# Laser weeding field robot

## Who needs it and why
- An integrator will fit it to one vegetable grower's fields. Hand weeding is short of labour, and the grower's buyers refuse herbicide.
- It drives itself along a bed of seedlings, finds the weeds and kills them with laser beams. Nobody rides on it.

## The site
- Wheel tracks lie 1,930 mm apart, centre to centre, and are 300 mm wide. Neighbouring beds share a track.
- The treated width is 1.6 m. The bed's surface lies between 40 mm below and 130 mm above the wheel tracks. Seedlings stand up to 80 mm tall.
- Headlands are 6 m deep, and the robot must change to the next bed within them.
- Soft soil, slopes up to 10%, rain, dust and mud: IP54.

## Performance
- 4.5 km/h between beds.
- 6 hours of work without a refill or recharge.
- 96 V DC system with a working load of 16 kW, to suit the integrator's service equipment.

## Size and mass
- For road transport, with the wheels straight: up to 5.0 m long, 2.55 m wide (the road limit) and 3.3 m high.
- Up to 3,500 kg, ready for work.

## Safety
- People may walk in the field. The robot must stop before it touches somebody who walks toward it at 1.6 m/s.
- The lasers stay off while anybody is within 8 m.
- These functions reach PL d to ISO 13849-1.

## Service
- A failed laser source must be exchangeable on site without taking bodywork off the machine.

## Volume
- 20 a year.

## Design

## What the field asks of the machine

At 3,500 kg each wheel carries 8.6 kN. On a rigid frame that stands across a rut on level ground, one wheel can carry nearly half the weight, 17 kN. A 10% slope plus an assumed rolling resistance of 15% needs 34.3 × 0.25 = 8.6 kN of pull. For hung equipment I allow jolts of 5 g, because the wheels are not sprung.

## How many heads

A beam that two small mirrors steer over 370 mm across the soil needs at least five heads for 1.6 m. With five, one failure leaves a strip about 250 mm wide untreated. I choose eight, 235 mm apart. If one fails, its neighbours leave a gap of only 470 - 370 = 100 mm.

Power sets the upper limit. Eight sources draw 8.1 kW through their converters and four chillers 3.6 kW. Controls and fans add 2.7 kW, which makes 14.4 kW and leaves 1.6 kW for creeping along the bed. Ten heads would need 17.3 kW before a wheel turns.

Mirror and rotor have about 7 × 10⁻⁷ kg m². Turning them 10° in 10 ms takes 5 mN m, and the galvanometers give 20.

## Following the height of the bed

Fixed heads would be simpler. But a 10 mm beam behind a 630 mm lens, 130 mm out of focus, spreads by 10 × 130 / 630 = 2 mm. So the heads hang on a platform that moves 50 mm down and 150 mm up.

Four worm screw jacks carry it, linked by shafts to one 750 W servo. The platform weighs about 83 kg, or 0.8 kN, and the drive is rated at 8 kN. That is far more than needed, but the jacks lock themselves and keep the platform level. At 8 mm/s the whole 200 mm takes 25 s, so the lift sets the height for a bed and doesn't follow clods.

The platform is a 6 mm aluminium channel. Its bearers are clamped between rubber mounts.

## Changing beds in 6 m

With front steering at 45° and a wheelbase of 3.4 m, a half turn ends 6.8 m to the side. The next bed is 1.93 m away. All four wheels therefore steer ±90°. The robot moves over sideways, then turns round on the spot so that its cameras lead again.

The steering axis passes through the tyre's middle, so braking doesn't twist the column. Turning a loaded tyre on the spot takes about 0.7 × 8.6 kN × 0.19 m / √8 = 400 N m. A 1 kW servo with a 150:1 reducer gives 350 N m rated and 600 N m peak.

## Legs that straddle the crop

A single arm beside each wheel would be lighter, but it takes all the bending alone. I use a fork of two 20 mm S355 plates, 264 mm wide outside. The inner leg is welded and carries the drive. The outer leg comes off by four screws for a change of wheel.

Each wheel has a 4 kW servo and a 70:1 planetary gearbox: 12.7 × 70 = 889 N m before losses, rated at 800. Four wheels pull 4 × 800 / 0.325 = 9.8 kN. The gearbox sits inside a hollow spindle on which the hub's two ball bearings run, so it carries torque only. A spherical roller bearing slides on the outer stub axle, and tolerates the fork's errors.

The drive's peak of 1,600 N m makes 1,600 / 0.325 = 4.9 kN at the ground; the 20 N m motor brake makes 20 × 70 / 0.325 = 4.3 kN. At the kingpin's lower bearing, 741 mm up, the peak is 3.6 kN m, or 108 MPa in the 70 mm seat of 42CrMo4. Over 94 mm between the two taper roller bearings it loads the upper one with about 39 kN and the lower one with about 44; each has a static rating of about 150 kN.

At the side rail the moment is 4.9 × 1.305 = 6.4 kN m. The 80 × 120 × 5 tube sees 102 MPa. Gussets at the rear and a wide packer at the front spread it at the welds. The gussets' toes still see 166 × 6.4 / 5.6 = 190 MPa, and their fatigue life has to be worked out.

The inner leg alone takes a tyre's side force, since the outer bearing slides. A skid under 17 kN makes 0.7 × 17 × 0.353 = 4.2 kN m at its top, or about 390 MPa, so it must become thicker.

## Six hours of energy

Six hours at 16 kW is 96 kWh. Lithium iron phosphate cells at about 10 kg per kWh would weigh nearly a tonne. A 20 kW diesel generator, a full 40 l tank and a 10 kWh buffer battery weigh 487 kg. At about 0.3 l per kWh, six hours burn 29 l.

The generator stands in the rear bay, behind a bulkhead. Chillers stand in the middle bay and laser racks in the front one, over the heads. Battery and tank hang below the deck.

## Keeping mud from the electronics

A sealed cabinet for everything would trap the heat of engine and chillers. Instead a sealed nose holds the computers, drives and safety controller, with its own water-fed cooler. The main cabinet is ventilated by filter fans and louvres.

Each head is a milled aluminium body, closed on O-rings, with a fused silica window.

## People near the lasers

Six safety radars watch ahead, astern and under both skirts to 9 m. A person within that range locks out the lasers, and one within 2.5 m also stops travel. From 1.42 m/s the robot runs 0.36 m in the 0.25 s of response and 0.34 m under its brakes, while the person walks about 1.2 m: 1.9 m in all.

## Making twenty a year

No sheet part repays a press tool at this volume. Sheet is laser cut and folded; the louvres are formed on a turret press. Frames are sawn tube, mostly drilled before welding; the cabinet's hinge holes and roof pilots are drilled after it. Walls too thin to tap get welded M8 bushes.

Hubs, bearing housings and gear cases are sand cast in ductile iron, 80 of each a year, and turned. Kingpins and stub axles are turned from bar. The fork's top and inner leg are machined flat before they are welded together.

Cabinet and frame are separate weldments, so the cabinet's bolts float in 16 × 20 mm slots. Motors, reducers, jacks, galvanometers, lasers, chillers and wheels are bought.

## Cables that move

Nearly all cables leave the nose through two split gland plates. The wheel motors' cables hang in loops between clamps on beam and fork, long enough for full lock. Fibres drop through the deck with bends of 150 mm radius and slack for the lift.

## Assembly and service

Frame and cabinet are welded and painted first. Steering columns are built on the bench and bolted under the frame, followed by forks, drives and wheels. Then come the equipment, the lift's drive line, the cabinet, the nose with its wired panel, the platform with its heads, and the skirts.

The bar between each pair of doors unscrews. Once its fibre, hoses and plugs are undone at the back, a laser source slides out of its rack through the opening.

## Check against the brief

- **Wheel tracks:** met; 1,930 mm apart, with tyres 190 mm wide.
- **Treated width:** met; eight heads at 235 mm cover 2.0 m.
- **Bed height:** met on firm tracks with the present tyres; the lift goes from -50 to +150 mm. Larger tyres and taller forks raise the frame, so the platform must hang lower, with enough stroke for the sinkage too.
- **Seedlings:** met on firm tracks. The wheel motors' flanges reach 4 mm over the bed's edges at a height of 230 mm, and the tallest plants on the highest bed reach 210 mm. Wheel sinkage soon uses up those 20 mm. For soft soil the axles must sit higher, by a sinkage still to be measured, on larger tyres and in taller forks; that costs some pull.
- **Headland:** met for room; the robot is 4.42 m long, moves sideways and turns round within a circle of 4.8 m. The other 6.0 - 4.8 = 1.2 m are for creeping while the wheels swing. Swinging them through 90° at full mass within that room is to be tested.
- **Slope:** met on the present tyres, at the assumed rolling resistance while all four wheels bear on the ground; 9.8 kN against 8.6. Above a radius of 3,200 / 8.6 = 372 mm larger tyres would fall short, so their pull must be checked.
- **IP54:** to be tested for nose and heads; missed by the main cabinet, whose louvres only keep out rain. IP54 filters must cover the louvres and the deck's vents, and the fans' air flow has to be worked out with the filters. Open grommets in deck and bulkhead would let dust in beside them, so these have membranes, pierced for each cable. The alternator and its controller, whose bay stays open at the radiator, are IP54 themselves. The contacts of the two stop buttons in that bay must be enclosed to IP54 too. Steering motors, their read heads, lift motor, the jacks' end switches, side sensors, antennas and the fronts of stop buttons and reset switch sit outside nose and cabinet, and must be ordered with that rating, which they lack so far. Foam strips must close the slits under the bulkhead, 3 mm high, and between base bars and side panels, 1.6 mm wide.
- **Speed:** met; 3,000 / 70 rpm on a 650 mm tyre make 5.25 km/h, or about 5.1 km/h under load, against 4.5.
- **Six hours:** to be tested; about 29 l of 40.
- **96 V and 16 kW:** met while creeping, on the slope at up to 1.6 / 8.6 = 0.19 m/s before losses. Fast travel needs the lasers off.
- **Size:** met; 4.42 m to the exhaust's end, 2.37 m over the tie-down pegs, 2.92 m over the antennas, against 5.0, 2.55 and 3.3.
- **Mass:** to be weighed. The budget is 3,000 kg, but my estimate is about 3,400. Stronger tyres, taller forks and the other additions must fit into the 100 kg left below the brief's 3,500, so their mass has to be added up, and any excess saved on frame and cabinet.
- **8 m lockout:** missed at the sides. The skirts' radars look across under the robot, so their 9 m end about 7 m beyond it. Further radars must look outward from the outsides of both skirts, where 9 m are enough; how far the wheels shade them has to be worked out.
- **Stopping for people, PL d:** to be tested, above all where wheels or crop shade a radar. The level has to be worked out for the whole chain, brakes and interlocks included. Braking in 0.34 m takes a grip of 0.3, or 0.4 down the slope; on wet soil the stopping field may have to grow.
- **Exchange of a source:** to be tested. The source comes out through the doors, but its connections at the back must be reached past the rack, through a gap of 330 mm.
- **Volume:** met by the chosen processes, which need no press tools.

These weak spots stay open. The tyres are rated 1,500 kg (14.7 kN), less than the 17 kN of the rut case. With the centre of mass an estimated 1.5 m up, a 10% side slope raises that to 3,500 × (1 / 2 + 0.1 × 1.5 / 1.93) = 2,020 kg, so tyres and rims rated for at least 2,200 kg must replace them. Until then, deep ruts must be avoided. A standing turn of 90° at full mass takes 3 s above the steering's rated torque, while its driver allows 2 s of peak; the travel controller must therefore keep the robot creeping, so that the wheels roll as they turn. Under 17 kN a standing tyre needs 800 N m, past the peak of 600: the torque while creeping has to be worked out, and a stronger steering drive fitted if it falls short. The underside has no laser curtain and relies on the radars. Stray light can reach farther than they do, so a curtain that withstands the beam must hang round the heads; that it spares the seedlings and neither blinds the radars nor trips them by swaying is to be tested. Paint will be thin on laser-cut edges, so these must be rounded first. The laser dose for each weed, and so the working speed, needs field tests.

The model that follows doesn't have the larger and stronger tyres, their rims, taller forks with thicker inner legs, lower platform with stroke for the sinkage, filters, foam strips, enclosed contacts, IP54 ratings for the parts outside, outward radars and curtain yet. All of them must be in before its release, the filters and higher axles too, because the site is dusty and its soil soft.

design.py (build123d, millimetres) builds the pieces and their assembly, and ends with product, the parts list, where each made piece names the folder of its shop programs. Part 1 of 7:

FILE: design.py
"""Self-propelled laser weeding field robot: four steered and driven wheels, eight laser heads on a lifting platform."""

from functools import cache, partial
from math import asin, atan2, copysign, cos, degrees, hypot, radians, sin, tan

from build123d import *


# Running gear. x lies across the robot, the nose points to -y.
TRACK, WHEELBASE = 1930, 3400
TYRE_D, TYRE_W, LUG_H, LUGS = 650, 190, 22, 20
AXLE_Z = TYRE_D / 2
RIM_D, RIM_SEAT_D, RIM_W, RIM_T = 390, 355.6, 152, 4  # 14 x 6 inch rim
WHEEL_PCD, WHEEL_PILOT, WHEEL_BOLTS = 205, 161, 6  # farm wheel face 6/161/205 to ISO 5711
WHEEL_BOLT_D, WHEEL_BOLT_L, WHEEL_HOLE_D, WHEEL_SEAT = 18, 26, 21.5, 3  # that face's M18 x 1.5 bolts and countersunk holes
DISC_Z, DISC_T = 5, 8
STEER_RANGE, STEER_STOP = 90, 97

# Fork. Along the axle, sizes run outboard from the tyre's middle.
FORK_GAP, FORK_T, FORK_W = 112, 20, 160
FORK_TOP, FORK_TOP_T, FORK_CHAMFER = 378, 25, 8
FORK_OUT = FORK_GAP + FORK_T
INNER_EYE_R, OUTER_EYE_R = 100, 58
LEG_SCREW_YS, LEG_SCREW_SINK, LEG_SCREW_DEEP = (-60, -20, 20, 60), (17, 11), 25  # the outer leg unscrews for a change of wheel
CABLE_CLAMP, CLAMP_PLATE_T, WHEEL_CABLES = (54, 30, 26), 8, ((16, -15), (8, 15))  # twin clamp to DIN 3015-3; each cable's diameter and place in it
STUB_PILOT, STUB_FLANGE_D, STUB_FLANGE_T, STUB_PCD = 45, 96, 12, 74
PEG_D, PEG_END, PEG_PIN_Z, PEG_PIN_D = 50, 218, 196, 20
GROOVE_RISE = 0.08  # the pin's three ridges, 0.4 over size, are drawn as a plain press fit

# Wheel drive
DRIVE_D, DRIVE_FLANGE_D, DRIVE_PCD, DRIVE_SCREWS = 124, 190, 168, 6
DRIVE_FLANGE_T, DRIVE_SHAFT_D, DRIVE_KEY = 12, 50, (14, 9)  # two keys to DIN 6885
HUB_BEARING, STUB_BEARING, HUB_SEAL = (140, 175, 18), (35, 72, 28), (150, 175, 10)  # 61828, sealed 22207, cassette seal
HUB_BEARING_ZS, STUB_BEARING_Z, HUB_SEAL_Z = (-83, -51), 78, -95
CIRCLIP, CIRCLIP_GROOVE_W, SPINDLE_END = (137.2, 145.2, 2.5), 2.7, -22  # snap ring SW 140
HUB_FLANGE_D, HUB_FLANGE_T, HUB_FLOOR_Z, HUB_NOSE_D, HUB_BORE_END = 242, 20, -20, 96, 34
BARREL_FLANGE_T, BARREL_PCD, BARREL_SCREW_SINK = 15, 214, (17, 11)
WHEEL_MOTOR_D, WHEEL_MOTOR_L, WHEEL_BRAKE_L, WHEEL_ENCODER_L = 145, 92, 18, 18
WHEEL_MOTOR_Z, WHEEL_GLAND = -FORK_OUT - DRIVE_FLANGE_T, (112, -47)
WHEEL_RATIO, STEER_RATIO = 70, 150

# Steering column. Heights run up from the fork's top face.
COLUMN_D = 152
FLANGE_D, FLANGE_T, FLANGE_PCD, FLANGE_BOLTS, FLANGE_PILOT = 210, 15, 186, 8, 134
KINGPIN_FLANGE_D, KINGPIN_FLANGE_T, KINGPIN_PCD, KINGPIN_SCREWS, KINGPIN_SPIGOT = 140, 18, 112, 6, 60
KINGPIN_BEARING, KINGPIN_CUP_W, KINGPIN_SEAL = (70, 110, 25), 19, (110, 130, 12)  # 32014, and a shaft seal that passes over its cone
KINGPIN_BEARING_Z, KINGPIN_LAND_Z, KINGPIN_SHOULDER_D = (38, 132), 34, 82
KINGPIN_THREAD, KINGPIN_THREAD_Z, KINGPIN_RELIEF_Z = 65, (157, 173), 153  # M65 x 2 for a KM13 lock nut
TAB_WASHER_T, TAB_SLOT_W, TAB_SLOT_FLOOR = 1.5, 9, 29  # MB13 to DIN 5406
# Two keys to DIN 6885 bear 53 MPa at the rated torque and 91 at the peak
KINGPIN_END_D, KINGPIN_END_Z, KINGPIN_KEY, KINGPIN_KEY_Z, KINGPIN_KEY_DEEP = 55, (183, 246), (16, 10), (187, 243), 6
MAGNET_SEAT_D, MAGNET_D, MAGNET_H, READ_HEAD_Z = 60, 90, 9, 178
READ_HEAD_THREAD, READ_HEAD_GAP, SPOT_FACE_D, SPOT_FACE_R = (12, 1), 1, 20, 74  # M12 x 1 barrel; a face milled true to the bore sets its gap
HOUSING_D, HOUSING_Z, HOUSING_FLANGE_Z = 140, (21, 162), (85, 103)
CASE_TOP, REDUCER_FLANGE_T = 332, 12
POST_Z = CASE_TOP + REDUCER_FLANGE_T
STOP_PIN_D, STOP_PIN_L, STOP_HEAD_D = 30, 82, 18  # a post on the fork meets the heads of two M12 screws under the housing's flange
STOP_ANGLE = STEER_STOP + 2 * degrees(asin((STOP_PIN_D + STOP_HEAD_D) / 2 / FLANGE_PCD))
STEER_MOTOR_W, STEER_MOTOR_PILOT, STEER_MOTOR_SHAFT, STEER_MOTOR_PCD = 80, 70, 19, 90  # 80 mm servo flange
STEER_MOTOR_Z, STEER_MOTOR_L, STEER_BRAKE_L, STEER_ENCODER_L = 317, 118, 27, 22
POST_CABLE_Z, HAND_HOLE_D, MOTOR_SOCKET, MOTOR_PLUG = 415, 60, (23, 62), (28, 52, 122)  # M23: diameter, and reach from the axis

# Cabinet
BODY_Y, BAY, BELT_X, BELT_Z, LEAN = 82.5, 1195, 1070, 1275, 2
SKIN_T, TUBE, POST_W, TUBE_T = 2, 40, 80, 2
INNER_L = 3 * BAY + POST_W
FRONT_Y, REAR_Y = BODY_Y - INNER_L / 2, BODY_Y + INNER_L / 2
ROOF_Z, ROOF_LIP, BOW_H, BOW_HALF = 2711, 20, 30, 1017
POST_YS = [k * BAY / 2 for k in (-3, -1, 1, 3)]
ROOF_SCREW_XS, ROOF_SCREW_Y = (-800, 0, 800), 20
ROOF_HOLE_D, ROOF_WASHER, ROOF_PLAY = 9, (19, 2), (3, 4)  # the lips clear the welded sides and ends by this
BASE_X, BASE_T = (980, 1061), 6
BASE_HOLE_D, BASE_WASHER = 16, (30, 3)  # each bolt floats 4 across and 6 along either way, for the scatter of two weldments
BASE_BOLT_YS = [k * 600 for k in (-2.5, -1.5, -0.5, 0.5, 1.5, 2.5)]
FRONT_NOTCH, REAR_NOTCH, NOTCH_H = (-1695, -1495), (1590, 1815), 105
SIDE_SENSOR = (-918, 51)
WALL_SLOT, WALL_SLOT_AT, WALL_GROMMET_AT = (105, 22), (908, 1388), (930, 1348)
SLOT_FRAME, SLOT_FRAME_RISE = (135, 80, 20), 14  # a raised cover; its middle lies above the slot
ROD_ANTENNA_AT = (932, 2616)
STOP_BUTTON_AT, RESET_AT, EMISSION_LAMP_AT = (-850, 1560), (-950, 1560), (-850, 2000)  # on the left of an end wall
MAIN_SWITCH, MAIN_SWITCH_AT, SWITCH_BEZEL_D, SWITCH_SCREWS = (200, 160, 100), (-850, 1770), 90, (160, 120)  # on the front wall
POLE_PITCH, POLE_ROWS, POLE_CABLE_D = 45, 80, 18  # its terminals
BULKHEAD_T = 1.5
BULKHEAD_HOLES = {"generator": [(x, 1940) for x in (-90, -30, 30, 90)], "earth": [(180, 1580)], "fans": [(860, 2640), (-860, 2640)],
                  "stop": [(800, 2640), (-800, 2640)], "antenna": [(485, 2640)]}
RADIATOR, RADIATOR_Z, RADIATOR_GAP, RADIATOR_LAP = (520, 620), 1860, 14, 25
GRILLE_SLOT, GRILLE_PITCH, GRILLE_COUNT, GRILLE_SCREWS = (130, 8), (12, 140), (38, 4), (560, 600)
PANEL_THREAD, PANEL_HOLE = 22, 22.4  # M22 x 1.5 panel fitting

# Doors
DOOR_W, DOOR_H, DOOR_V = 537, 1155, 207
NOSE_DOOR_W, NOSE_DOOR_H = 558, 1593
DOOR_T, DOOR_DEEP, DOOR_GAP, DOOR_SWING = 1.5, 27, 4, 95
HINGE_IN, HINGE_EDGE, HINGE_D = 10.5, 9, 8  # behind the face, in from the edge
GASKET_T, GASKET_W, FRAME_LAP = 20, 22, 30
MULLION, MULLION_LUG, MULLION_SCREW = (60, 8), (30, 20), (20, 16)  # lug's reach in and out of the opening; screw across and in
HINGE_BARREL, HINGE_PIN_L, HINGE_BUSH = (15, 40), 54, (10, 8)  # diameter and length
BUSH_FLANGE_HS = (2, 1)  # shims on the lower bush centre the door in its welded opening, and leave it 3 of end play
HINGE_SHIM = (8.2, 16, DOOR_GAP - BUSH_FLANGE_HS[0])
STAY_REACH, STAY_DROP, STAY_ARM, STAY_PIN_D, STAY_END_H = (95, 330), 6, (20, 3), 9, 8  # from the hinge on door and frame; under the gasket
STAY_LUG, STAY_LUG_HOLE = (30, 32, 3), 21
SEAL_Z = -SKIN_T - TUBE
LATCH_X, LATCH_Y, NOSE_LATCH_X, NOSE_LATCH_Y = 62, -209, 54, -165
LATCH_W, LATCH_L, LATCH_PEG = 28, 135, 90
LOUVRE, LOUVRE_PITCH, LOUVRE_COLUMNS = (60, 12, 5), (87, 28), 5
LOUVRE_FIELDS = ((255, 10), (-105, 11))  # lowest row and number of rows
FAN_W, FAN_CUTOUT, FAN_YS = 320, 292, (14, 384)  # standard 292 mm filter fan cut-out
PULL_X, PULL_Y, PULL_SPAN, PULL_OUT, PULL_DROP = 143, -585, 180, 50, 30

# Nose
NOSE_W, NOSE_Y, NOSE_Z, NOSE_H, NOSE_RISE, NOSE_R = 1360, -2295, 760, 1898, 30, 70
NOSE_DEEP = FRONT_Y - 2 * SKIN_T - NOSE_Y
NOSE_SLOPE = degrees(atan2(NOSE_RISE, NOSE_DEEP))
NOSE_FLOOR_T, NOSE_RETURN = 3, 45
DOME_Z, GNSS_AT = 2430, (555, -1808)
NOSE_BOLT_X, NOSE_BOLT_ZS = 655, (850, 1365, 1950, 2550)
FIXING_BAR, FIXING_BAR_Z = (30, 8), (820, 2580)
PANEL_W, PANEL_Z, PANEL_OFF, PANEL_T = 1120, (820, 2640), 40, 3  # mounting plate
PANEL_STUD_X, PANEL_STUD_ZS, NOSE_PIN_Z, WALL_WINDOW_Z = 615, (1470, 2620), 2450, (1640, 2560)  # on the front wall
DUCT, DUCT_ZS = (1000, 80), (1150, 1520)  # cable ducts into the nose
DUCT_SEAL_T, DUCT_SEAL_LAP, DUCT_FLANGE_T, DUCT_SCREW_PITCH = 20, 20, 5, 200  # their split gland plates
SHELF_ZS, SHELF_OUT, SHELF_LIPS, SHELF_T = (785, 1108, 1488, 1898, 2208, 2428), (140, 310), (15, 30), 2  # a cable tray for each row of units
SHELF_ARM, SHELF_ARM_T, SHELF_ARM_BACK, SHELF_SCREWS = (20, 115), 4, -32, [(-20, -65), (-20, -105)]  # height at tip and root
TIE_SLOT, TIE_SLOT_PITCH, TIE_SLOT_COUNT = (30, 8), (75, 32), (15, 5)

# Frame
DECK_Z, DECK_T, DECK_HALF = 1425, 3, 974
DECK_VENT, DECK_VENT_XS, DECK_VENT_YS = (160, 20), [35 * k for k in range(-15, 16)], (-640, -400)  # outlet of the chillers' air
RAIL, CROSS_TUBE, RAIL_X = (80, 120, 5), (80, 120, 3), 1000
RAIL_Z = DECK_Z - RAIL[1] / 2
UNDER_Z = DECK_Z - RAIL[1]
BEAM, BEAM_HALF, BEAM_YS, BEAM_CAP_T = (150, 100, 6), 1056, (-1585, 1700), 5
HEAD_PLATE_R = 88
PACKER = (140, 80, 6)  # under rail and end member, so wide that its front wall crosses the leg post's wall on both sides
# Gussets under both webs of a rail take the rear leg's moment past the beam: 166 MPa at their toes in a brake stop of 5.6 kN m
GUSSET_T, GUSSET_SPAN, GUSSET_LS, GUSSET_FOOT, GUSSET_TOE, GUSSET_SNIPE = 8, 52, (280, 130), 25, 10, 8
LIFT_Y, BELLY_Y, LIFT_SPAN, BELLY_SPAN = -1020, 390, 488, 580  # the lift stands over the platform's centre of mass
GENERATOR_Y, GENERATOR_FEET = 1340, (700, 480)
HANGER, HANGER_X, HANGER_FOOT_T = (60, 60, 4), 660, 12
TRAY_Z, TRAY_T, TRAY_W, TRAY_LIP = 1000, 5, 1400, 50
RAIL_CABLE_Y, NOTCH_BOLT_YS, NOTCH_BOLT_Z, BEAM_CLAMP_X = 1720, (-1605, 1795), 1354, 750
TIE_BRACKET, TIE_BRACKET_Z, TIE_BRACKET_T = (560, 50), 1126, 4  # under the front beam, for the platform's cables
TAIL_BOLT_XS = (-780, -260, 260, 780)

# Skirts, tail and corner boxes
SKIRT_Y, SKIRT_L, SKIRT_X, SKIRT_LEAN = 40, 3090, 1066, 8
SKIRT_TOP, SKIRT_CREASE, SKIRT_BOTTOM = 1195, 1118, 390
SKIRT_ARCH = ((0, 745), (200, 660), (340, 480), (365, 370))  # in from the end, height
SKIRT_FOOT_X = SKIRT_X - (SKIRT_CREASE - SKIRT_BOTTOM) * tan(radians(SKIRT_LEAN))
SKIRT_RAIL_T, SKIRT_EDGE = 3, 20
SKIRT_BOLT_YS, SKIRT_SCREW_X = [620 * k for k in range(-2, 3)], 1046
SKIRT_NOTCH_X, SKIRT_NOTCH_L = 1045, 265  # clears the gussets
SKIRT_RIB_T, RIB_BOLT_XS, RIB_BOLT_Z = 3, (860, 935), 1335
TAIL_Z, TAIL_FOOT_X, TAIL_FLANGE = 720, 1010, 100
TAIL_POST_X, TAIL_POST_Z, TAIL_SCREW_ZS = 520, (740, UNDER_Z), (780, 1060)
BOX_Y, BOX_Z, BOX_FLAT_X, BOX_R, BOX_SWEEP = -1860, (752, 1278), 800, 430, 39
BOX_CHIN_X, BOX_CHIN, CHIN_SCREWS, CHIN_CLEAR = 960, 34, [(797, 742), (819, 742)], 12
BOX_CHIN_Y = -WHEELBASE / 2 - (FLANGE_PCD + STOP_PIN_D) / 2 - CHIN_CLEAR  # ahead of the sweep of the fork's stop pin
BOX_TAB, BOX_SCREWS = 95, [(y, z) for y in (-1842, -1806) for z in (810, 1015, 1220)]
LIDAR_X, LIDAR_OUT, LIDAR_Z, LIDAR_PITCH = 1094, 42, 1345, 48
LIDAR_TAB_XS, LIDAR_TAB_Z, BRACKET_T = (1022, 1052), 1368, 3

# Safety radars: one looks ahead from under the nose, one astern, and two on each skirt look across and out under the other skirt
RADAR, RADAR_TILT, RADAR_EAR, RADAR_SCREW, RADAR_PORT = (90, 44, 45), 25, (15, 4), (52.5, 10), (-12, 14)
RADAR_LUG, NOSE_RADAR_Y, SKIRT_RADAR_AT, TAIL_RADAR_Z, TAIL_RADAR_CABLE_X = (120, 54, 2), -1800, (660, 399), 760, 150

# Platform lift
LIFT_RANGE = (-50, 150)
JACK_X, JACK_YS, WORM_OFFSET, SHAFT_H = 470, (LIFT_Y - 190, LIFT_Y + 190), 29, 40
JACK_SCREW_D, JACK_H, JACK_GUIDE, JACK_FEET = 30, 75, 100, (70, 90)  # Tr30 x 6
JACK_GLAND = (32, -34)  # of its end switches
GEAR_CUBE, GEAR_FEET, STUB_D, STUB_END = 90, (64, 64), 14, 75
# Each connecting shaft has a jaw coupling at both ends, good for 1 degree: 0.4 of offset on the short shafts, and 5 on the long ones
COUPLING_D, COUPLING_START, COUPLING_HUB, SPIDER_L, COUPLING_TUBE_D = 40, 50, 25, 16, 30
STUB_KEY, STUB_KEY_TOP, SET_SCREW_IN = 5, 9, 12  # key 5 x 5 to DIN 6885, under a set screw
CROSS_YS = [y + WORM_OFFSET for y in JACK_YS]
LIFT_MOTOR_Y = sum(CROSS_YS) / 2
LONG_SHAFT_L, SHORT_SHAFT_L = JACK_X - 2 * COUPLING_START, LIFT_MOTOR_Y - CROSS_YS[0] - 2 * COUPLING_START
DAMPER_D, DAMPER_H, DAMPER_HOLE, DAMPER_WASHER_T = 33, 16, 20, 3
PLATFORM_W, PLATFORM_Y, PLATFORM_Z, PLATFORM_T, PLATFORM_LIP = 1860, (-1080, -880), 603, 6, 46
BEARER, BEARER_L, CABLE_RAIL = (50, 40, 4), 480, (20, 20, 2)

# Laser heads. A head's origin lies in its body's underside, under the second mirror.
HEADS, HEAD_PITCH, HEAD_Y = 8, 235, -984
HEAD_W, HEAD_H, HEAD_BODY_Y, COVER_DEEP, HEAD_PLATE_T = 96, 142, (-40, 65), 36, 8
HEAD_Z = PLATFORM_Z - HEAD_PLATE_T - HEAD_H
HEAD_XS = [(k - (HEADS - 1) / 2) * HEAD_PITCH for k in range(HEADS)]
# The mirrors turn 20 degrees each way. The window passes the whole beam at 10 of them across and 15 along, both at once:
# a field of 370 x 540 on the soil, outside which the beam is shut off.
MIRROR_Z, MIRROR_GAP, MIRROR_RANGE, MIRROR_REACH = 22, 30, 20, 29
GALVO_NOSE, GALVO_BODY = (28, 19), (32, 45)  # diameter and length
CHAMBER_D, CHAMBER_H, CHAMBER_MOUTH, BEAM_HOLE_D = 56, 42, (66, 5), 16
WINDOW_D, WINDOW_T, WINDOW_SEAT, APERTURE = 76.2, 3, 4.6, 72  # 3 inch window, with O-ring 72 x 2
WINDOW_PLATE_X = -106
COVER_POCKET, COVER_WALL, POCKET_R = (60, 126), 6, 7
CORD_D, SEAL_GROOVE = 2, (2.5, 1.6)  # O-rings are squeezed 20% in grooves of this width and depth
TOP_RING_D, COMBINER_RING_D, COVER_LAND, CAP_LAND = 38, 22, 2, 1.5  # inside diameters; lands between pocket and groove
GALVO_CAP, CAP_POCKET, CAP_SCREW_Y, CAP_SCREW_SINK = (66, 68, 52), (34, 57, 48), 26, 20  # over the second galvanometer
LEAD_HOLE_D, LEAD_HOLE_Z = 20, 123  # passes the plugs of the first galvanometer and of the head's socket to the driver
LEAD_WAY_D, LEAD_WAY_X, LEAD_WAY_Z = 14, 22, 53  # two drillings that meet pass the second galvanometer's
HEAD_SOCKET_D, HEAD_SOCKET_H, HEAD_PLUG, PLATFORM_HOLE_D = 16, 5, (15, 45), 28  # M12 socket to IEC 61076-2 on an M16 x 1.5 neck
DRIVER_X, DRIVER_Z, DRIVER_PLUG, DRIVER_PLUG_TOP, DRIVER_PLUG_X, LEAD_OUT = (-28, 14), (12, 108), (11, 30), 98, 6, 11
COVER_SCREWS = [(x, z) for x in (-40, 40) for z in (44, 124)]
WINDOW_SCREWS = [(x, y) for x in (-39, 39) for y in (-30, 55)]
HEAD_SCREWS, DRIVER_SCREWS = [(-30, 9), (30, 9)], [(-23, 17), (9, 103)]
COMBINER_X, COMBINER_SCREWS = -63, [(MIRROR_GAP + s * 26, MIRROR_Z) for s in (-1, 1)]
C_MOUNT, LENS_X, LENS_L, AIMING_CAMERA_L = 25.4, -78, 22, 30
HEAD_CABLE_AT = (-72, -55)

# Lamp bar and leading cameras
BAR_L, BAR_YS, BAR_Z, BAR_TUBE = 1790, (-1215, -1140), 364, 20
LAMP_W = 138
ARM_XS, ARM_Y, ARM_W, ARM_T, ROD_W = [k * HEAD_PITCH for k in (-3, -1, 1, 3)], (-1346, -950), 40, 6, 12
ARM_SCREW_YS, CAMERA_Y, CAMERA_PITCH = (-1025, -970), -1321, 24

# Equipment
RACK_X, RACK_DEEP, RACK_GAP, RACK_H, RACK_T = 640, 520, 480, 915, 2.5
RACK_UNIT, CASE_W, RACK_SLOTS = (480, 133), 440, [175 + 160 * k for k in range(5)]  # 19 inch cases, 3 units high
RACK_OPENING, RACK_PANEL, RACK_HOLES = 450, (482.6, 3), (465.1, 57.15)  # 19 inch opening, front panel and 3U holes to IEC 60297
RACK_FRAME_W, RACK_FRAME_Z, RACK_FRAME_BAR, RACK_FRAME_T, RACK_WINDOW = 500, 70, 30, 5, (380, 90)
RACK_BOLT_X, RACK_BOLT_Y, RACK_BOLT_PLAY, RACK_WASHER, RACK_FOOT = 200, 262, 8, (24, 2), 40
RUNNER_W, RUNNER_T, RUNNER_L = 35, 4, 440
CHILLER, CHILLER_X, CHILLER_Y, CHILLER_FEET = (560, 400, 750), 600, 215, (610, 260)
CHILLER_RAIL, SKID_T = (1920, 40, 110), 5
BATTERY, BATTERY_X, TANK, TANK_X, BELLY_FEET_Y = (780, 480, 240), -220, (380, 480, 240), 410, 400
MOUNT_D, MOUNT_H = 75, 50
EXHAUST_AT, EXHAUST_Z, EXHAUST_D, EXHAUST_WALL, EXHAUST_R, EXHAUST_END = (170, 1660), 2540, 42, 1.5, 126, 2040
BELLOWS_Z, BELLOWS_SOCKET, EXHAUST_PLATE, EXHAUST_HOLE_D = (2140, 2360), 30, 200, 140
FIBRE_D, FIBRE_R, FIBRE_LEG = 7, 150, 160  # conduit, its least bend radius, and the room that a quarter turn takes
FIBRE_Y, FUEL_HOLES, FILLER_AT, FILLER_D = -520, [(450, 850), (510, 850)], (830, 880), 50
COOLANT_HOLES, COOLANT_Z, BATTERY_HOLE_YS = [(x, -1440) for x in (-20, 20)], 800, (-1345, -1385)
TANK_NECK, TANK_NECK_L, FILLER_FALL, TANK_NIPPLE_XS = (130, 160), 30, 13, (-120, -80)  # the filler hose falls at this angle all the way
BREATHER_AT, BREATHER_H, BREATHER_D = (130, 190), 20, 16
SPILL_RING, SPILL_RING_H, SPILL_DRAIN, SPILL_DRAIN_L = (168, 4), 45, (20, 2), 50  # diameter and wall
TANK_VENT_AT, SPILL_DRAIN_AT = [(FILLER_AT[0], FILLER_AT[1] + s * 60) for s in (-1, 1)]  # both inside the ring
DECK_STUD_AT, PANEL_STUD_AT = (260, 960), (180, 1610)
BOARD, BOARD_T, BOARD_HOLES, BOARD_SPACER = (130, 100), 1.6, (120, 90), 8
# Units on the nose's mounting plate: width, height and depth; their places across and up; the diameters of the cables at their terminals
DRIVER_LINKS = {"bus": [6] * 2, "logic": [6] * 2, "torque off": [5] * 2}
UNITS = {
    "Wheel driver": ((160, 200, 80), [(x, 970) for x in (455, -455, 275, -275)], {"supply": [14], "motor": [16], "encoder": [8], **DRIVER_LINKS}),
    "Servo driver": ((120, 160, 60), [(x, 1370) for x in (470, -110, 325, 35, 180)], {"supply": [8], "motor": [12], "sensor": [6], **DRIVER_LINKS}),
    "Branch fuse box": ((320, 160, 110), [(-370, 1370)], {"feed": [22] * 2, "wheel": [14] * 4, "laser": [14] * 2, "servo": [8] * 5}),
    "Contactor": ((110, 110, 95), [(-265, 1770), (-495, 1770)], {"out": [22], "coil": [6], "precharge": [8], "in": [22]}),
    "Precharge unit": ((80, 160, 60), [(-380, 1770)], {"resistor": [8], "coil": [6]}),
    "Main fuse box": ((300, 180, 110), [(-20, 1770)], {"battery": [18] * 2, "generator": [18] * 2, "feed": [22] * 2, "chiller": [10] * 4, "fan": [8],
                                                       "control": [12]}),
    "Control converter": ((150, 180, 75), [(230, 1770)], {"out": [18], "in": [12]}),
    "Control fuse box": ((220, 120, 70), [(440, 1770)], {"unit": [7] * 10, "strobe": [8], "feed": [18], "logic": [6] * 2}),
    "Fan converter": ((200, 120, 75), [(-60, 2545)], {"in": [8], "run": [5], "fan": [5] * 8}),
    "Vision computer": ((200, 220, 90), [(x, 2060) for x in (-405, -135, 135, 405)],
                        {"supply": [7], "network": [5], "head": [7] * 2, "camera": [5] * 2, "laser": [5] * 2, "strobe": [5]}),
    "Travel controller": ((200, 130, 50), [(-420, 2325)],
                          {"supply": [7], "network": [5], "bus": [6], "lidar": [6] * 4, "side": [6] * 2, "generator": [6], "battery": [6], "safety": [5],
                           "fan": [5], "chiller": [5]}),
    "Safety controller": ((240, 110, 115), [(-160, 2325)],
                          {"supply": [7], "travel": [5], "button": [6] * 3, "reset": [6], "radio": [5], "contactor": [6] * 2, "precharge": [6],
                           "torque off": [5], "interlock": [5] * 2, "flow": [5] * 4, "generator": [6], "radar": [6] * 3, "lamp": [5] * 2}),
    "Network switch": ((200, 130, 95), [(110, 2325)], {"supply": [7], "network": [5] * 7, "camera": [6] * 5}),
    "Satellite receiver": ((120, 120, 45), [(260, 2545)], {"supply": [7], "network": [5], "antenna": [5] * 2}),
    "Radio": ((100, 120, 40), [(-340, 2545)], {"supply": [7], "network": [5], "stop": [5], "antenna": [5] * 2}),
    "Cabinet cooler": ((340, 200, 130), [(0, 970)], {"supply": [7], "hose": [12] * 2, "drain": [12]}),
}
STROBE_BOARD_AT = (400, 2325)
EAR, EAR_HOLE, PORT_L, PORT_WALL = 21, 15, 10, 2.5

# Fastener sizes: clearance holes, and heads: cap heads as diameter and key size, hexagon heads as width across flats and height
CLEAR = {3: 3.4, 4: 4.5, 4.8: 5.5, 5: 5.5, 6: 6.6, 8: 9, 10: 11, 12: 13.5}
PITCH = {3: 0.5, 4: 0.7, 5: 0.8, 6: 1, 8: 1.25, 10: 1.5, 12: 1.75, 16: 1.5, 18: 1.5}
CAP_HEAD = {3: (5.5, 2.5), 4: (7, 3), 5: (8.5, 4), 6: (10, 5), 8: (13, 6), 10: (16, 8), 12: (18, 10)}
HEX_HEAD = {6: (10, 4), 8: (13, 5.3), 10: (16, 6.4), 12: (18, 7.5)}
PILOT = 3.8  # for 4.8 tapping screws
LEAD_IN = 1
BUSH_D, BUSH_L = 12, 12  # M8 weld bush
STUD_D, STUD_L = 8, 25  # weld studs
GROMMET_D, OPEN_GROMMET_D = 20, 26
BEARING_FIT, SLIDING_FIT = 0.02, 0.03  # interference of the rings that are pressed, and clearance of those that slide
VENT = 7  # lets welding gas and water out of closed tubes


# ---------------------------------------------------------------- features


def grid(width, height, x=0, y=0):
    """The four corners of a rectangle."""
    return [(x + i * width / 2, y + j * height / 2) for i in (-1, 1) for j in (-1, 1)]


def polar(radius, angle):
    return radius * cos(radians(angle)), radius * sin(radians(angle))


def circle_of(count, pcd, start=0):
    return [polar(pcd / 2, start + 360 * k / count) for k in range(count)]


def about(size, middle=0):
    return middle - size / 2, middle + size / 2


def spot(axis, point, along):
    """A point that is given across an axis: (y, z) for x, (x, z) for y, (x, y) for z."""
    u, v = point
    return {"x": (along, u, v), "y": (u, along, v), "z": (u, v, along)}[axis]


def block(x, y, z, mode=Mode.ADD):
    with Locations(tuple(sum(span) / 2 for span in (x, y, z))):
        Box(*(abs(b - a) for a, b in (x, y, z)), mode=mode)


def boss(d, span, at=((0, 0),), axis="z", mode=Mode.ADD):
    turn = {"x": (0, 90, 0), "y": (90, 0, 0), "z": (0, 0, 0)}[axis]
    with Locations(*[spot(axis, point, sum(span) / 2) for point in at]):
        Cylinder(d / 2, abs(span[1] - span[0]), rotation=turn, mode=mode)


def holes(d, span, at=((0, 0),), axis="z"):
    boss(d, span, at, axis, Mode.SUBTRACT)


def outline(points, radius=0, plane=Plane.XY):
    """A sketch of straight lines, with all corners rounded to radius."""
    area = sum(a[0] * b[1] - b[0] * a[1] for a, b in zip(points, [*points[1:], points[0]]))
    with BuildSketch() as sketch:
        Polygon(*(points if area > 0 else points[::-1]), align=None)
        if radius:
            fillet(sketch.vertices(), radius)
    return plane * sketch.sketch


def rounded(x, y, radius=0, plane=Plane.XY):
    return outline([(x[0], y[0]), (x[1], y[0]), (x[1], y[1]), (x[0], y[1])], radius, plane)


def obround(length, width, at, turn=0):
    with BuildSketch() as sketch:
        with Locations(at):
            SlotOverall(length, width, rotation=turn)
    return sketch.sketch


def slots(d, span, at, play=4):
    """Holes along z, drawn out along y for the scatter of a long row of screws."""
    for point in at:
        extrude(Plane.XY.offset(span[0]) * obround(d + play, d, point, 90), span[1] - span[0], mode=Mode.SUBTRACT)


def chamfered(profile):
    """A profile of (diameter, z) points, in which a third number chamfers that corner."""
    points = []
    for k, (d, z, *edge) in enumerate(profile):
        here = Vector(d / 2, z)
        neighbours = [Vector(p[0] / 2, p[1]) for p in (profile[k - 1], profile[(k + 1) % len(profile)])]
        points += [here + (n - here).normalized() * edge[0] for n in neighbours] if edge else [here]
    return [(2 * p.X, p.Y) for p in points]


def turned(profile, mode=Mode.ADD):
    revolve(outline([(d / 2, z) for d, z in chamfered(profile)], plane=Plane.XZ), Axis.Z, mode=mode)


def seat(d, span):
    """A bore along z with a lead-in at the second end of its span."""
    way = LEAD_IN if span[1] > span[0] else -LEAD_IN
    turned([(0, span[0]), (d, span[0]), (d, span[1] - way), (d + 2 * LEAD_IN, span[1]), (0, span[1])], Mode.SUBTRACT)


def groove(d, span):
    """A groove round a shaft along z."""
    turned([(d, span[0]), (2 * d, span[0]), (2 * d, span[1]), (d, span[1])], Mode.SUBTRACT)


def window(x, y, radius, deep=20):
    extrude(rounded(x, y, radius), deep, both=True, mode=Mode.SUBTRACT)


def bent(points, t, radii, plane=Plane.XY):
    """The section of a bent sheet whose thickness lies to the left of the points, with the inner radius of each bend."""
    line = [Vector(p) for p in points]
    lefts = [(b - a).normalized().rotate(Axis.Z, 90) for a, b in zip(line, line[1:])]
    pairs = zip([lefts[0], *lefts], [*lefts, lefts[-1]])
    other = [p + (a + b) * (t / (1 + a.dot(b))) for p, (a, b) in zip(line, pairs)]
    with BuildSketch() as sketch:
        add(outline([(p.X, p.Y) for p in line + other[::-1]]))
        for k, radius in enumerate(radii, 1):
            inner, outer = (other, line) if lefts[k - 1].cross(lefts[k]).Z > 0 else (line, other)
            for corner, r in ((outer[k], radius + t), (inner[k], radius)):
                fillet(sketch.vertices().sort_by_distance(corner)[0], r)
    return plane * sketch.sketch


def flange(a, b, deep, t):
    """Folds the edge from a to b of a sheet down by 90 degrees. The sheet's top is z = 0, and it lies left of the edge."""
    along = Vector(b) - Vector(a)
    plane = Plane(a, x_dir=along.rotate(Axis.Z, -90), z_dir=-along)
    extrude(bent([(2 * t, -deep), (2 * t, 0), (-t, 0)], t, [t], plane), along.length, dir=along)


def pan(x, y, deep, t, sides="nesw"):
    """A sheet under z = 0 with the named sides folded down; x and y are its outside sizes."""
    x0, x1 = x[0] + 2 * t * ("w" in sides), x[1] - 2 * t * ("e" in sides)
    y0, y1 = y[0] + 2 * t * ("s" in sides), y[1] - 2 * t * ("n" in sides)
    block((x0, x1), (y0, y1), (-t, 0))
    edges = {"s": ((x0, y0), (x1, y0)), "e": ((x1, y0), (x1, y1)), "n": ((x1, y1), (x0, y1)), "w": ((x0, y1), (x0, y0))}
    for side in sides:
        flange(*edges[side], deep, t)


def tube(section, span, axis):
    """A rectangular tube; its width lies along the axis after its own (x, y, z, x)."""
    width, height, wall = section
    plane = {"x": Plane.YZ, "y": Plane.ZX, "z": Plane.XY}[axis].offset(span[0])
    extrude(rounded(about(width), about(height), 2 * wall, plane), span[1] - span[0])
    extrude(rounded(about(width - 2 * wall), about(height - 2 * wall), wall, plane), span[1] - span[0], mode=Mode.SUBTRACT)


def hexagon(across_flats, z):
    return outline(circle_of(6, across_flats / cos(radians(30))), plane=Plane.XY.offset(z))


def grown(x, y, radius, by, plane=Plane.XY):
    return rounded((x[0] - by, x[1] + by), (y[0] - by, y[1] + by), radius + by, plane)


def sealed_pocket(x, y, deep, land):
    """A pocket up from z = 0, with an O-ring's groove round its mouth."""
    with BuildSketch() as sketch:
        add(grown(x, y, POCKET_R, land + SEAL_GROOVE[0]))
        add(grown(x, y, POCKET_R, land), mode=Mode.SUBTRACT)
    extrude(sketch.sketch, SEAL_GROOVE[1], mode=Mode.SUBTRACT)
    extrude(rounded(x, y, POCKET_R), deep, mode=Mode.SUBTRACT)


def ring_groove(d, face):
    """The groove in a face for an O-ring of inside diameter d."""
    with BuildSketch(face) as sketch:
        Circle((d + CORD_D + SEAL_GROOVE[0]) / 2)
        Circle((d + CORD_D - SEAL_GROOVE[0]) / 2, mode=Mode.SUBTRACT)
    extrude(sketch.sketch, -SEAL_GROOVE[1], mode=Mode.SUBTRACT)


def wall_x(z):
    """The cabinet's half width at height z."""
    return BELT_X - (z - BELT_Z) * tan(radians(LEAN))


# ---------------------------------------------------------------- standard parts


@cache
def standard_screw(name):
    kind, size = name.split()
    d, length = (float(v) for v in size.lstrip("M").split("x"))
    with BuildPart() as part:
        boss(d, (-length, 0))
        if kind == "ISO4762":
            boss(CAP_HEAD[d][0], (0, d))
            extrude(hexagon(CAP_HEAD[d][1], d), -d / 2, mode=Mode.SUBTRACT)
        elif kind == "ISO4017":
            extrude(hexagon(HEX_HEAD[d][0], 0), HEX_HEAD[d][1])
        elif kind == "ISO4026":
            extrude(hexagon(d / 2, 0), -d / 2, mode=Mode.SUBTRACT)
        else:
            turned([(0, 0), (9.1, 0), (9.1, 2.3), (6.1, 4), (0, 4)])
    return part.part


@cache
def washer_screw(name, washer):
    """A screw with a captive washer, which bears at z = 0."""
    d, t = washer
    with BuildPart() as part:
        add(Pos(0, 0, t) * standard_screw(name))
        boss(d, (0, t))
    return part.part


@cache
def standard_o_ring(d):
    with BuildPart() as part:
        Torus((d + CORD_D) / 2, CORD_D / 2)
    return part.part


@cache
def laid_o_ring(x, y, land):
    """An O-ring as it lies in the groove round a pocket."""
    path = grown(x, y, POCKET_R, land + SEAL_GROOVE[0] / 2).wire()
    with BuildPart() as part:
        with BuildSketch(Plane(path @ 0, z_dir=path % 0)):
            Circle(CORD_D / 2)
        sweep(path=path)
    return part.part


@cache
def standard_nut(d, across_flats, height):
    with BuildPart() as part:
        extrude(hexagon(across_flats, 0), height)
        holes(d, (0, height))
    return part.part


@cache
def standard_lock_nut(d, across_flats, flats_h, height):
    with BuildPart() as part:
        add(standard_nut(d, across_flats, flats_h))
        turned([(d, flats_h), (0.94 * across_flats, flats_h), (0.8 * across_flats, height), (d, height)])
    return part.part


@cache
def standard_pin(d, length):
    with BuildPart() as part:
        turned([(0, 0), (d, 0, d / 10), (d, length, d / 10), (0, length)])
    return part.part


@cache
def standard_sleeve(bore, d, length):
    with BuildPart() as part:
        turned([(bore, 0), (d, 0), (d, length), (bore, length)])
    return part.part


@cache
def standard_ring(bore, d, width, outer):
    """One ring of a rolling bearing; the inner one carries the balls or rollers as a plain band"""
    inner_lip, outer_lip, race = (bore + (d - bore) * share for share in (0.3, 0.72, 0.84))
    a, b, play = width / 4, width * 3 / 4, 0.04
    with BuildPart() as part:
        if outer:
            turned([(outer_lip, 0), (d, 0, 1), (d, width, 1), (outer_lip, width), (outer_lip, b + play), (race + play, b + play),
                    (race + play, a - play), (outer_lip, a - play)])
        else:
            turned([(bore, 0, 1), (inner_lip, 0), (inner_lip, a), (race, a), (race, b), (inner_lip, b), (inner_lip, width), (bore, width, 1)])
    return part.part


@cache
def standard_seal(bore, d, width):
    with BuildPart() as part:
        turned([(bore + 6, 0), (d, 0), (d, width), (d - 5, width), (d - 5, 3), (bore + 8, 3), (bore + 6, width - 1), (bore, width - 2),
                (bore, width - 4)])
    return part.part


# ---------------------------------------------------------------- wheel and its drive (z along the axle, y up)

DRIVE_HOLES, STUB_HOLES = circle_of(DRIVE_SCREWS, DRIVE_PCD), circle_of(4, STUB_PCD, 45)
WHEEL_HOLES, BARREL_HOLES = circle_of(WHEEL_BOLTS, WHEEL_PCD), circle_of(WHEEL_BOLTS, BARREL_PCD, 180 / WHEEL_BOLTS)


@cache
def make_tyre():
    half, bead, root = TYRE_W / 2, RIM_W / 2, TYRE_D - 2 * LUG_H
    side = [(RIM_SEAT_D, bead - 16), (RIM_SEAT_D, bead), (RIM_D + 4, bead), (RIM_D + 30, half - 7), (480, half - 2), (545, half - 4),
            (root - 18, half - 16), (root - 4, half - 40), (root, 20)]
    lining = [(root - 20, 20), (root - 36, half - 30), (535, half - 14), (470, half - 13), (RIM_D + 10, bead - 12)]
    shoulder = [(530, half - 6), (560, half), (TYRE_D - 28, half - 2), (TYRE_D - 8, half - 22), (TYRE_D - 2, 46), (root - 14, 46), (root - 26, half - 20)]
    slant = [(TYRE_D - 2, 46), (TYRE_D, 22), (root - 10, 22), (root - 14, 46)]
    middle = [(TYRE_D, 22), (TYRE_D, -10), (root - 10, -10), (root - 10, 22)]
    with BuildPart() as tread:
        for profile, start, arc in ((shoulder, -5, 10), (slant, -1, 7.5), (middle, 2, 6)):
            revolve(Rot(0, 0, start) * outline([(d / 2, z) for d, z in profile], plane=Plane.XZ), Axis.Z, arc)
    with BuildPart() as part:
        turned([*side, *[(d, -z) for d, z in side[::-1]], *[(d, -z) for d, z in lining[::-1]], *lining])
        with PolarLocations(0, LUGS):
            add([tread.part, Rot(0, 0, 180 / LUGS) * tread.part.mirror(Plane.XY)])
    return part.part


@cache
def make_rim():
    bead, well, t = RIM_W / 2, RIM_SEAT_D - 36, 2 * RIM_T
    face = [(RIM_D, bead + 13), (RIM_D, bead), (RIM_SEAT_D, bead), (RIM_SEAT_D, bead - 28), (well, bead - 44)]
    back = [(well - t, bead - 42), (RIM_SEAT_D - t, bead - 26), (RIM_SEAT_D - t, bead + 2), (RIM_D - 3 * t, bead + 6), (RIM_D - t, bead + 13)]
    disc = [(WHEEL_PILOT + 0.2, DISC_Z, 1), (250, DISC_Z), (well - 4, 26), (well - 4, 33), (246, DISC_Z + DISC_T), (WHEEL_PILOT + 0.2, DISC_Z + DISC_T)]
    with BuildPart() as part:
        turned([*face, *[(d, -z) for d, z in face[::-1]], *[(d, -z) for d, z in back[::-1]], *back])
        turned(disc)
        with Locations(*[(*at, DISC_Z + DISC_T) for at in WHEEL_HOLES]):
            CounterSinkHole(WHEEL_HOLE_D / 2, WHEEL_HOLE_D / 2 + WHEEL_SEAT, DISC_T, 90)
        boss(9, (48, 78), [polar(RIM_SEAT_D / 2 - 14, 215)])  # valve
        boss(12, (40, 52), [polar(RIM_SEAT_D / 2 - 13, 215)])
    return part.part


@cache
def make_wheel_bolt():
    """z = 0 is the face of the rim's disc."""
    collar = WHEEL_HOLE_D + 2 * WHEEL_SEAT + 2
    cone = 1 - (collar - WHEEL_BOLT_D) / 2
    with BuildPart() as part:
        turned([(0, -WHEEL_BOLT_L), (WHEEL_BOLT_D, -WHEEL_BOLT_L, 1), (WHEEL_BOLT_D, cone), (collar, 1), (collar, 3), (0, 3)])
        extrude(hexagon(24, 3), 12)
    return part.part


@cache
def make_inner_fork_leg():
    top = FORK_TOP - FORK_TOP_T
    with BuildPart() as part:
        extrude(outline([(-FORK_W / 2, 0), (FORK_W / 2, 0), (FORK_W / 2, top), (-FORK_W / 2, top)]), FORK_T)
        boss(2 * INNER_EYE_R, (0, FORK_T))
        seat(DRIVE_D + 0.1, (FORK_T, 0))
        holes(CLEAR[10], (0, FORK_T), DRIVE_HOLES)
    return part.part


@cache
def make_outer_fork_leg(stock=0):
    top, waist = FORK_TOP - FORK_TOP_T + stock, 170
    with BuildPart() as part:
        side = [(OUTER_EYE_R, 0), (FORK_W / 2, waist), (FORK_W / 2, top)]
        extrude(outline([*side, *[(-x, y) for x, y in side[::-1]]]), FORK_T)
        boss(2 * OUTER_EYE_R, (0, FORK_T))
        seat(STUB_PILOT, (0, FORK_T))
        holes(10, (0, FORK_T), STUB_HOLES)
        holes(10, (top - LEG_SCREW_DEEP, top), [(x, FORK_T / 2) for x in LEG_SCREW_YS], "y")
    return part.part


# The hub runs on two ball bearings on the spindle, which alone locate it. The spherical roller bearing in its nose slides on the stub axle
# and tilts, so it shares the load with the outer leg whatever the fork's width and lean.
SPINDLE_SEAT_D, STUB_SEAT_D, KINGPIN_SHANK_D = (bearing[0] - SLIDING_FIT for bearing in (HUB_BEARING, STUB_BEARING, KINGPIN_BEARING))
HUB_SEAT_D, HUB_NOSE_SEAT_D, HOUSING_SEAT_D = (bearing[1] - BEARING_FIT for bearing in (HUB_BEARING, STUB_BEARING, KINGPIN_BEARING))
SPINDLE_FLANGE_Z, SPINDLE_BORE, CIRCLIP_Z = HUB_SEAL_Z - 2, DRIVE_D + 0.04, HUB_BEARING_ZS[1] + HUB_BEARING[2]
SPINDLE_OUTSIDE = [(DRIVE_FLANGE_D, -FORK_GAP, 1), (DRIVE_FLANGE_D, SPINDLE_FLANGE_Z, 1), (HUB_SEAL[0], SPINDLE_FLANGE_Z),
                   (HUB_SEAL[0], HUB_BEARING_ZS[0], 1), (SPINDLE_SEAT_D, HUB_BEARING_ZS[0]), (SPINDLE_SEAT_D, SPINDLE_END, 1)]
SPINDLE_INSIDE = [(SPINDLE_BORE, -FORK_GAP, 1), (SPINDLE_BORE, SPINDLE_END, 1)]
CIRCLIP_GROOVE = (CIRCLIP_Z, CIRCLIP_Z + CIRCLIP_GROOVE_W)


@cache
def make_spindle():
    with BuildPart() as part:
        turned(SPINDLE_OUTSIDE + SPINDLE_INSIDE[::-1])
        groove(CIRCLIP[0], CIRCLIP_GROOVE)
        holes(10, (-FORK_GAP, SPINDLE_FLANGE_Z), DRIVE_HOLES)
    return part.part

@cache
def make_circlip():
    _, d, t = CIRCLIP
    with BuildPart() as part:
        add(standard_sleeve(*CIRCLIP))
        block(about(8), (0, d), (0, t), Mode.SUBTRACT)
    return part.part


HUB_BACK, HUB_STEP, HUB_END = DISC_Z - HUB_FLANGE_T, DISC_Z + 13, STUB_BEARING_Z + STUB_BEARING[2]
BARREL_FLANGE_Z, BARREL_RIB_D, BARREL_RIB_Z = HUB_BACK - BARREL_FLANGE_T, 168, (HUB_BEARING_ZS[0] + HUB_BEARING[2], HUB_BEARING_ZS[1])
BARREL_OUTSIDE = [(DRIVE_FLANGE_D, HUB_SEAL_Z, 1), (DRIVE_FLANGE_D, BARREL_FLANGE_Z), (HUB_FLANGE_D, BARREL_FLANGE_Z, 1), (HUB_FLANGE_D, HUB_BACK, 1)]
BARREL_INSIDE = [(HUB_SEAT_D, HUB_SEAL_Z, 1), (HUB_SEAT_D, BARREL_RIB_Z[0]), *[(BARREL_RIB_D, z) for z in BARREL_RIB_Z], (HUB_SEAT_D, BARREL_RIB_Z[1]),
                 (HUB_SEAT_D, HUB_BACK, 1)]


@cache
def make_hub_barrel():
    with BuildPart() as part:
        turned(BARREL_OUTSIDE + BARREL_INSIDE[::-1])
        holes(10, (BARREL_FLANGE_Z, HUB_BACK), BARREL_HOLES)
    return part.part


HUB_SPIGOT_D = HUB_BEARING[1] - 0.06
HUB_OUTSIDE = [(HUB_SPIGOT_D, HUB_FLOOR_Z, 1), (HUB_SPIGOT_D, HUB_BACK), (HUB_FLANGE_D, HUB_BACK, 1), (HUB_FLANGE_D, DISC_Z, 1), (WHEEL_PILOT, DISC_Z),
               (WHEEL_PILOT, HUB_STEP, 2), (HUB_NOSE_D, HUB_STEP), (HUB_NOSE_D, HUB_END, 3)]
HUB_INSIDE = [(DRIVE_SHAFT_D, HUB_FLOOR_Z, 1), (DRIVE_SHAFT_D, HUB_BORE_END), (64, HUB_BORE_END), (64, STUB_BEARING_Z), (HUB_NOSE_SEAT_D, STUB_BEARING_Z),
              (HUB_NOSE_SEAT_D, HUB_END, 1)]
HUB_KEYWAY = DRIVE_SHAFT_D / 2 + 3.8


@cache
def make_hub():
    with BuildPart() as part:
        turned(HUB_OUTSIDE + HUB_INSIDE[::-1])
        block(about(2 * HUB_KEYWAY), about(DRIVE_KEY[0]), (HUB_FLOOR_Z, HUB_BORE_END), Mode.SUBTRACT)
        holes(WHEEL_BOLT_D, (HUB_BACK, DISC_Z), WHEEL_HOLES)
        holes(CLEAR[10], (HUB_BACK, DISC_Z), BARREL_HOLES)
        holes(BARREL_SCREW_SINK[0], (DISC_Z - BARREL_SCREW_SINK[1], DISC_Z), BARREL_HOLES)
    return part.part


STUB_OUTSIDE = [(STUB_SEAT_D, STUB_BEARING_Z - 3, 1), (STUB_SEAT_D, HUB_END + 3), (STUB_PILOT - 0.04, HUB_END + 3, 1), (STUB_PILOT - 0.04, FORK_OUT),
                (STUB_FLANGE_D, FORK_OUT, 1), (STUB_FLANGE_D, FORK_OUT + STUB_FLANGE_T, 1), (PEG_D, FORK_OUT + STUB_FLANGE_T), (PEG_D, PEG_END, 3)]


@cache
def make_stub_axle():
    with BuildPart() as part:
        turned([(0, STUB_OUTSIDE[0][1]), *STUB_OUTSIDE, (0, PEG_END)])
        holes(CLEAR[10], (FORK_OUT, FORK_OUT + STUB_FLANGE_T), STUB_HOLES)
        holes(PEG_PIN_D, about(PEG_D), [(0, PEG_PIN_Z)], "y")
    return part.part


@cache
def make_wheel_gearbox():
    """The ring gear housing. Its planets and teeth are left undrawn"""
    with BuildPart() as part:
        turned([(110, WHEEL_MOTOR_Z), (DRIVE_FLANGE_D, WHEEL_MOTOR_Z), (DRIVE_FLANGE_D, -FORK_OUT), (DRIVE_D, -FORK_OUT), (DRIVE_D, -26, 1),
                (60.1, -26), (60.1, -39.9), (104, -39.9), (104, -70.1), (96, -70.1), (96, -120), (40.1, -120), (40.1, -138), (110, -138)])
        holes(CLEAR[10], (WHEEL_MOTOR_Z, -FORK_OUT), DRIVE_HOLES)
    return part.part


@cache
def make_wheel_gearbox_output():
    d, (key_w, key_h) = DRIVE_SHAFT_D - 0.03, DRIVE_KEY
    with BuildPart() as part:
        turned([(0, -70), (102, -70), (102, -40), (60, -40), (60, HUB_FLOOR_Z - 1), (d, HUB_FLOOR_Z - 1), (d, HUB_BORE_END, 1), (0, HUB_BORE_END)])
        block(about(DRIVE_SHAFT_D + 2 * (key_h - 5.5)), about(key_w - 0.03), (HUB_FLOOR_Z + 2, HUB_BORE_END - 2))
    return part.part


@cache
def make_wheel_gearbox_input():
    with BuildPart() as part:
        turned([(24, -137), (40, -137), (40, -119.9), (46, -119.9), (46, -100), (22, -100), (22, -70.5), (0, -70.5), (0, -102), (24, -102)])
        block((0, 15.3), about(8.03), (-137, -104), Mode.SUBTRACT)
    return part.part


@cache
def make_wheel_stator():
    with BuildPart() as part:
        turned([(30.1, 4), (109.9, 4), (109.9, 0), (DRIVE_FLANGE_D, 0), (DRIVE_FLANGE_D, -10), (WHEEL_MOTOR_D, -10), (WHEEL_MOTOR_D, -WHEEL_MOTOR_L),
                (30.1, -WHEEL_MOTOR_L), (30.1, -84.1), (87, -84.1), (87, -7.9), (30.1, -7.9)])
        holes(CLEAR[10], (-10, 0), DRIVE_HOLES)
        extrude(rounded(about(64), (-74, -20), 6, Plane.XZ), 96, dir=(0, 1, 0))  # terminal box
        holes(87, (-84.1, -7.9))
        holes(30.1, (-WHEEL_MOTOR_L, 0))
        boss(22, (96, WHEEL_GLAND[0]), [(x, WHEEL_GLAND[1]) for _, x in WHEEL_CABLES], "y")
    return part.part


@cache
def make_wheel_rotor():
    with BuildPart() as part:
        turned([(0, 40), (24, 40, 1), (24, 5), (30, 5), (30, -8), (85, -8), (85, -84), (30, -84), (30, -WHEEL_MOTOR_L), (20, -WHEEL_MOTOR_L),
                (20, -120), (0, -120)])
        block((8, 15), about(8), (10, 37))  # key
    return part.part


@cache
def make_wheel_brake():
    with BuildPart() as part:
        turned([(32, 0), (WHEEL_MOTOR_D, 0, 1), (WHEEL_MOTOR_D, -WHEEL_BRAKE_L, 1), (20.4, -WHEEL_BRAKE_L), (20.4, -4), (32, -4)])
    return part.part


@cache
def make_wheel_encoder():
    with BuildPart() as part:
        turned([(WHEEL_MOTOR_D - 8, 0), (WHEEL_MOTOR_D, 0), (WHEEL_MOTOR_D, -WHEEL_ENCODER_L, 7), (0, -WHEEL_ENCODER_L), (0, -11), (21, -11),
                (21, -1), (58, -1), (58, -13), (WHEEL_MOTOR_D - 16, -13), (WHEEL_MOTOR_D - 8, -9)])
    return part.part


@cache
def make_clamp_plate():
    with BuildPart() as part:
        extrude(rounded(about(CABLE_CLAMP[0]), about(CABLE_CLAMP[1]), 2), CLAMP_PLATE_T)
        holes(8, (0, CLAMP_PLATE_T))
    return part.part


CLAMP_MIDDLE, CLAMP_TOP = CLAMP_PLATE_T + CABLE_CLAMP[2] / 2, CLAMP_PLATE_T + CABLE_CLAMP[2]


@cache
def make_cable_clamp():
    """Its two halves and their cover plate are drawn in one"""
    with BuildPart() as part:
        extrude(rounded(about(CABLE_CLAMP[0]), about(CABLE_CLAMP[1]), 2, Plane.XY.offset(CLAMP_PLATE_T)), CABLE_CLAMP[2])
        holes(CLEAR[8], (0, CLAMP_TOP))
        holes(14, (CLAMP_TOP - 3, CLAMP_TOP))
        for d, x in WHEEL_CABLES:
            holes(d, about(CABLE_CLAMP[1]), [(x, CLAMP_MIDDLE)], "y")
    return part.part


# ---------------------------------------------------------------- steering column (z up from the fork's top)

KINGPIN_HOLES, LEG_SCREWS = circle_of(KINGPIN_SCREWS, KINGPIN_PCD, 30), [(FORK_GAP + FORK_T / 2, y) for y in LEG_SCREW_YS]
# The screws of the upper and the lower flange alternate, and the driver reaches each through a free hole in the other flange
CASE_HOLES = circle_of(2 * FLANGE_BOLTS, FLANGE_PCD, 90 / FLANGE_BOLTS)
FLANGE_HOLES, HOUSING_HOLES = CASE_HOLES[::2], CASE_HOLES[1::2]
FORK_PIN = polar(FLANGE_PCD / 2, 180)
HOUSING_STOPS = [polar(FLANGE_PCD / 2, 180 + s * STOP_ANGLE) for s in (-1, 1)]
STEER_MOTOR_HOLES = circle_of(4, STEER_MOTOR_PCD, 45)


@cache
def make_fork_top():
    with BuildPart() as part:
        block(about(2 * FORK_OUT), about(FORK_W), (-FORK_TOP_T, 0))
        chamfer(part.edges().filter_by(Axis.Y).group_by(Axis.Z)[-1], FORK_CHAMFER)
        seat(KINGPIN_SPIGOT, (-FORK_TOP_T, 0))
        holes(CLEAR[12], (-FORK_TOP_T, 0), KINGPIN_HOLES)
        holes(CLEAR[10], (-FORK_TOP_T, 0), LEG_SCREWS)
        holes(LEG_SCREW_SINK[0], (-LEG_SCREW_SINK[1], 0), LEG_SCREWS)
    return part.part


@cache
def make_fork_stop_pin():
    with BuildPart() as part:
        boss(STOP_PIN_D, (0, STOP_PIN_L))
    return part.part


KINGPIN_SEAT_D, LOWER_SEAT_END = KINGPIN_BEARING[0] + BEARING_FIT, KINGPIN_BEARING_Z[0] + KINGPIN_BEARING[2]
KINGPIN_OUTSIDE = [(KINGPIN_SPIGOT - 0.04, -12, 1), (KINGPIN_SPIGOT - 0.04, 0), (KINGPIN_FLANGE_D, 0, 1), (KINGPIN_FLANGE_D, KINGPIN_FLANGE_T, 1),
                   (KINGPIN_SEAL[0], KINGPIN_FLANGE_T), (KINGPIN_SEAL[0], KINGPIN_LAND_Z, 2), (KINGPIN_SHOULDER_D, KINGPIN_LAND_Z),
                   (KINGPIN_SHOULDER_D, KINGPIN_BEARING_Z[0], 0.5), (KINGPIN_SEAT_D, KINGPIN_BEARING_Z[0]), (KINGPIN_SEAT_D, LOWER_SEAT_END),
                   (KINGPIN_SHANK_D, LOWER_SEAT_END + 2), (KINGPIN_SHANK_D, KINGPIN_RELIEF_Z, 1), (KINGPIN_THREAD, KINGPIN_RELIEF_Z),
                   (KINGPIN_THREAD, KINGPIN_THREAD_Z[1], 1.5), (MAGNET_SEAT_D - 0.05, KINGPIN_THREAD_Z[1]), (MAGNET_SEAT_D - 0.05, KINGPIN_END_Z[0], 1),
                   (KINGPIN_END_D - SLIDING_FIT, KINGPIN_END_Z[0]), (KINGPIN_END_D - SLIDING_FIT, KINGPIN_END_Z[1], 1)]
KINGPIN_RELIEF_D, KINGPIN_KEY_FLOOR = KINGPIN_THREAD - 3, KINGPIN_END_D / 2 - KINGPIN_KEY_DEEP
KINGPIN_KEYWAY_W = KINGPIN_KEY[0] - 0.03  # P9
TAB_SLOT_Z = (KINGPIN_RELIEF_Z - 1, KINGPIN_END_Z[0] + TAB_SLOT_W)


def key_outline(span, width, floor):
    return Plane((floor, 0, sum(span) / 2), x_dir=(0, 0, 1), z_dir=(1, 0, 0)) * obround(span[1] - span[0], width, (0, 0))
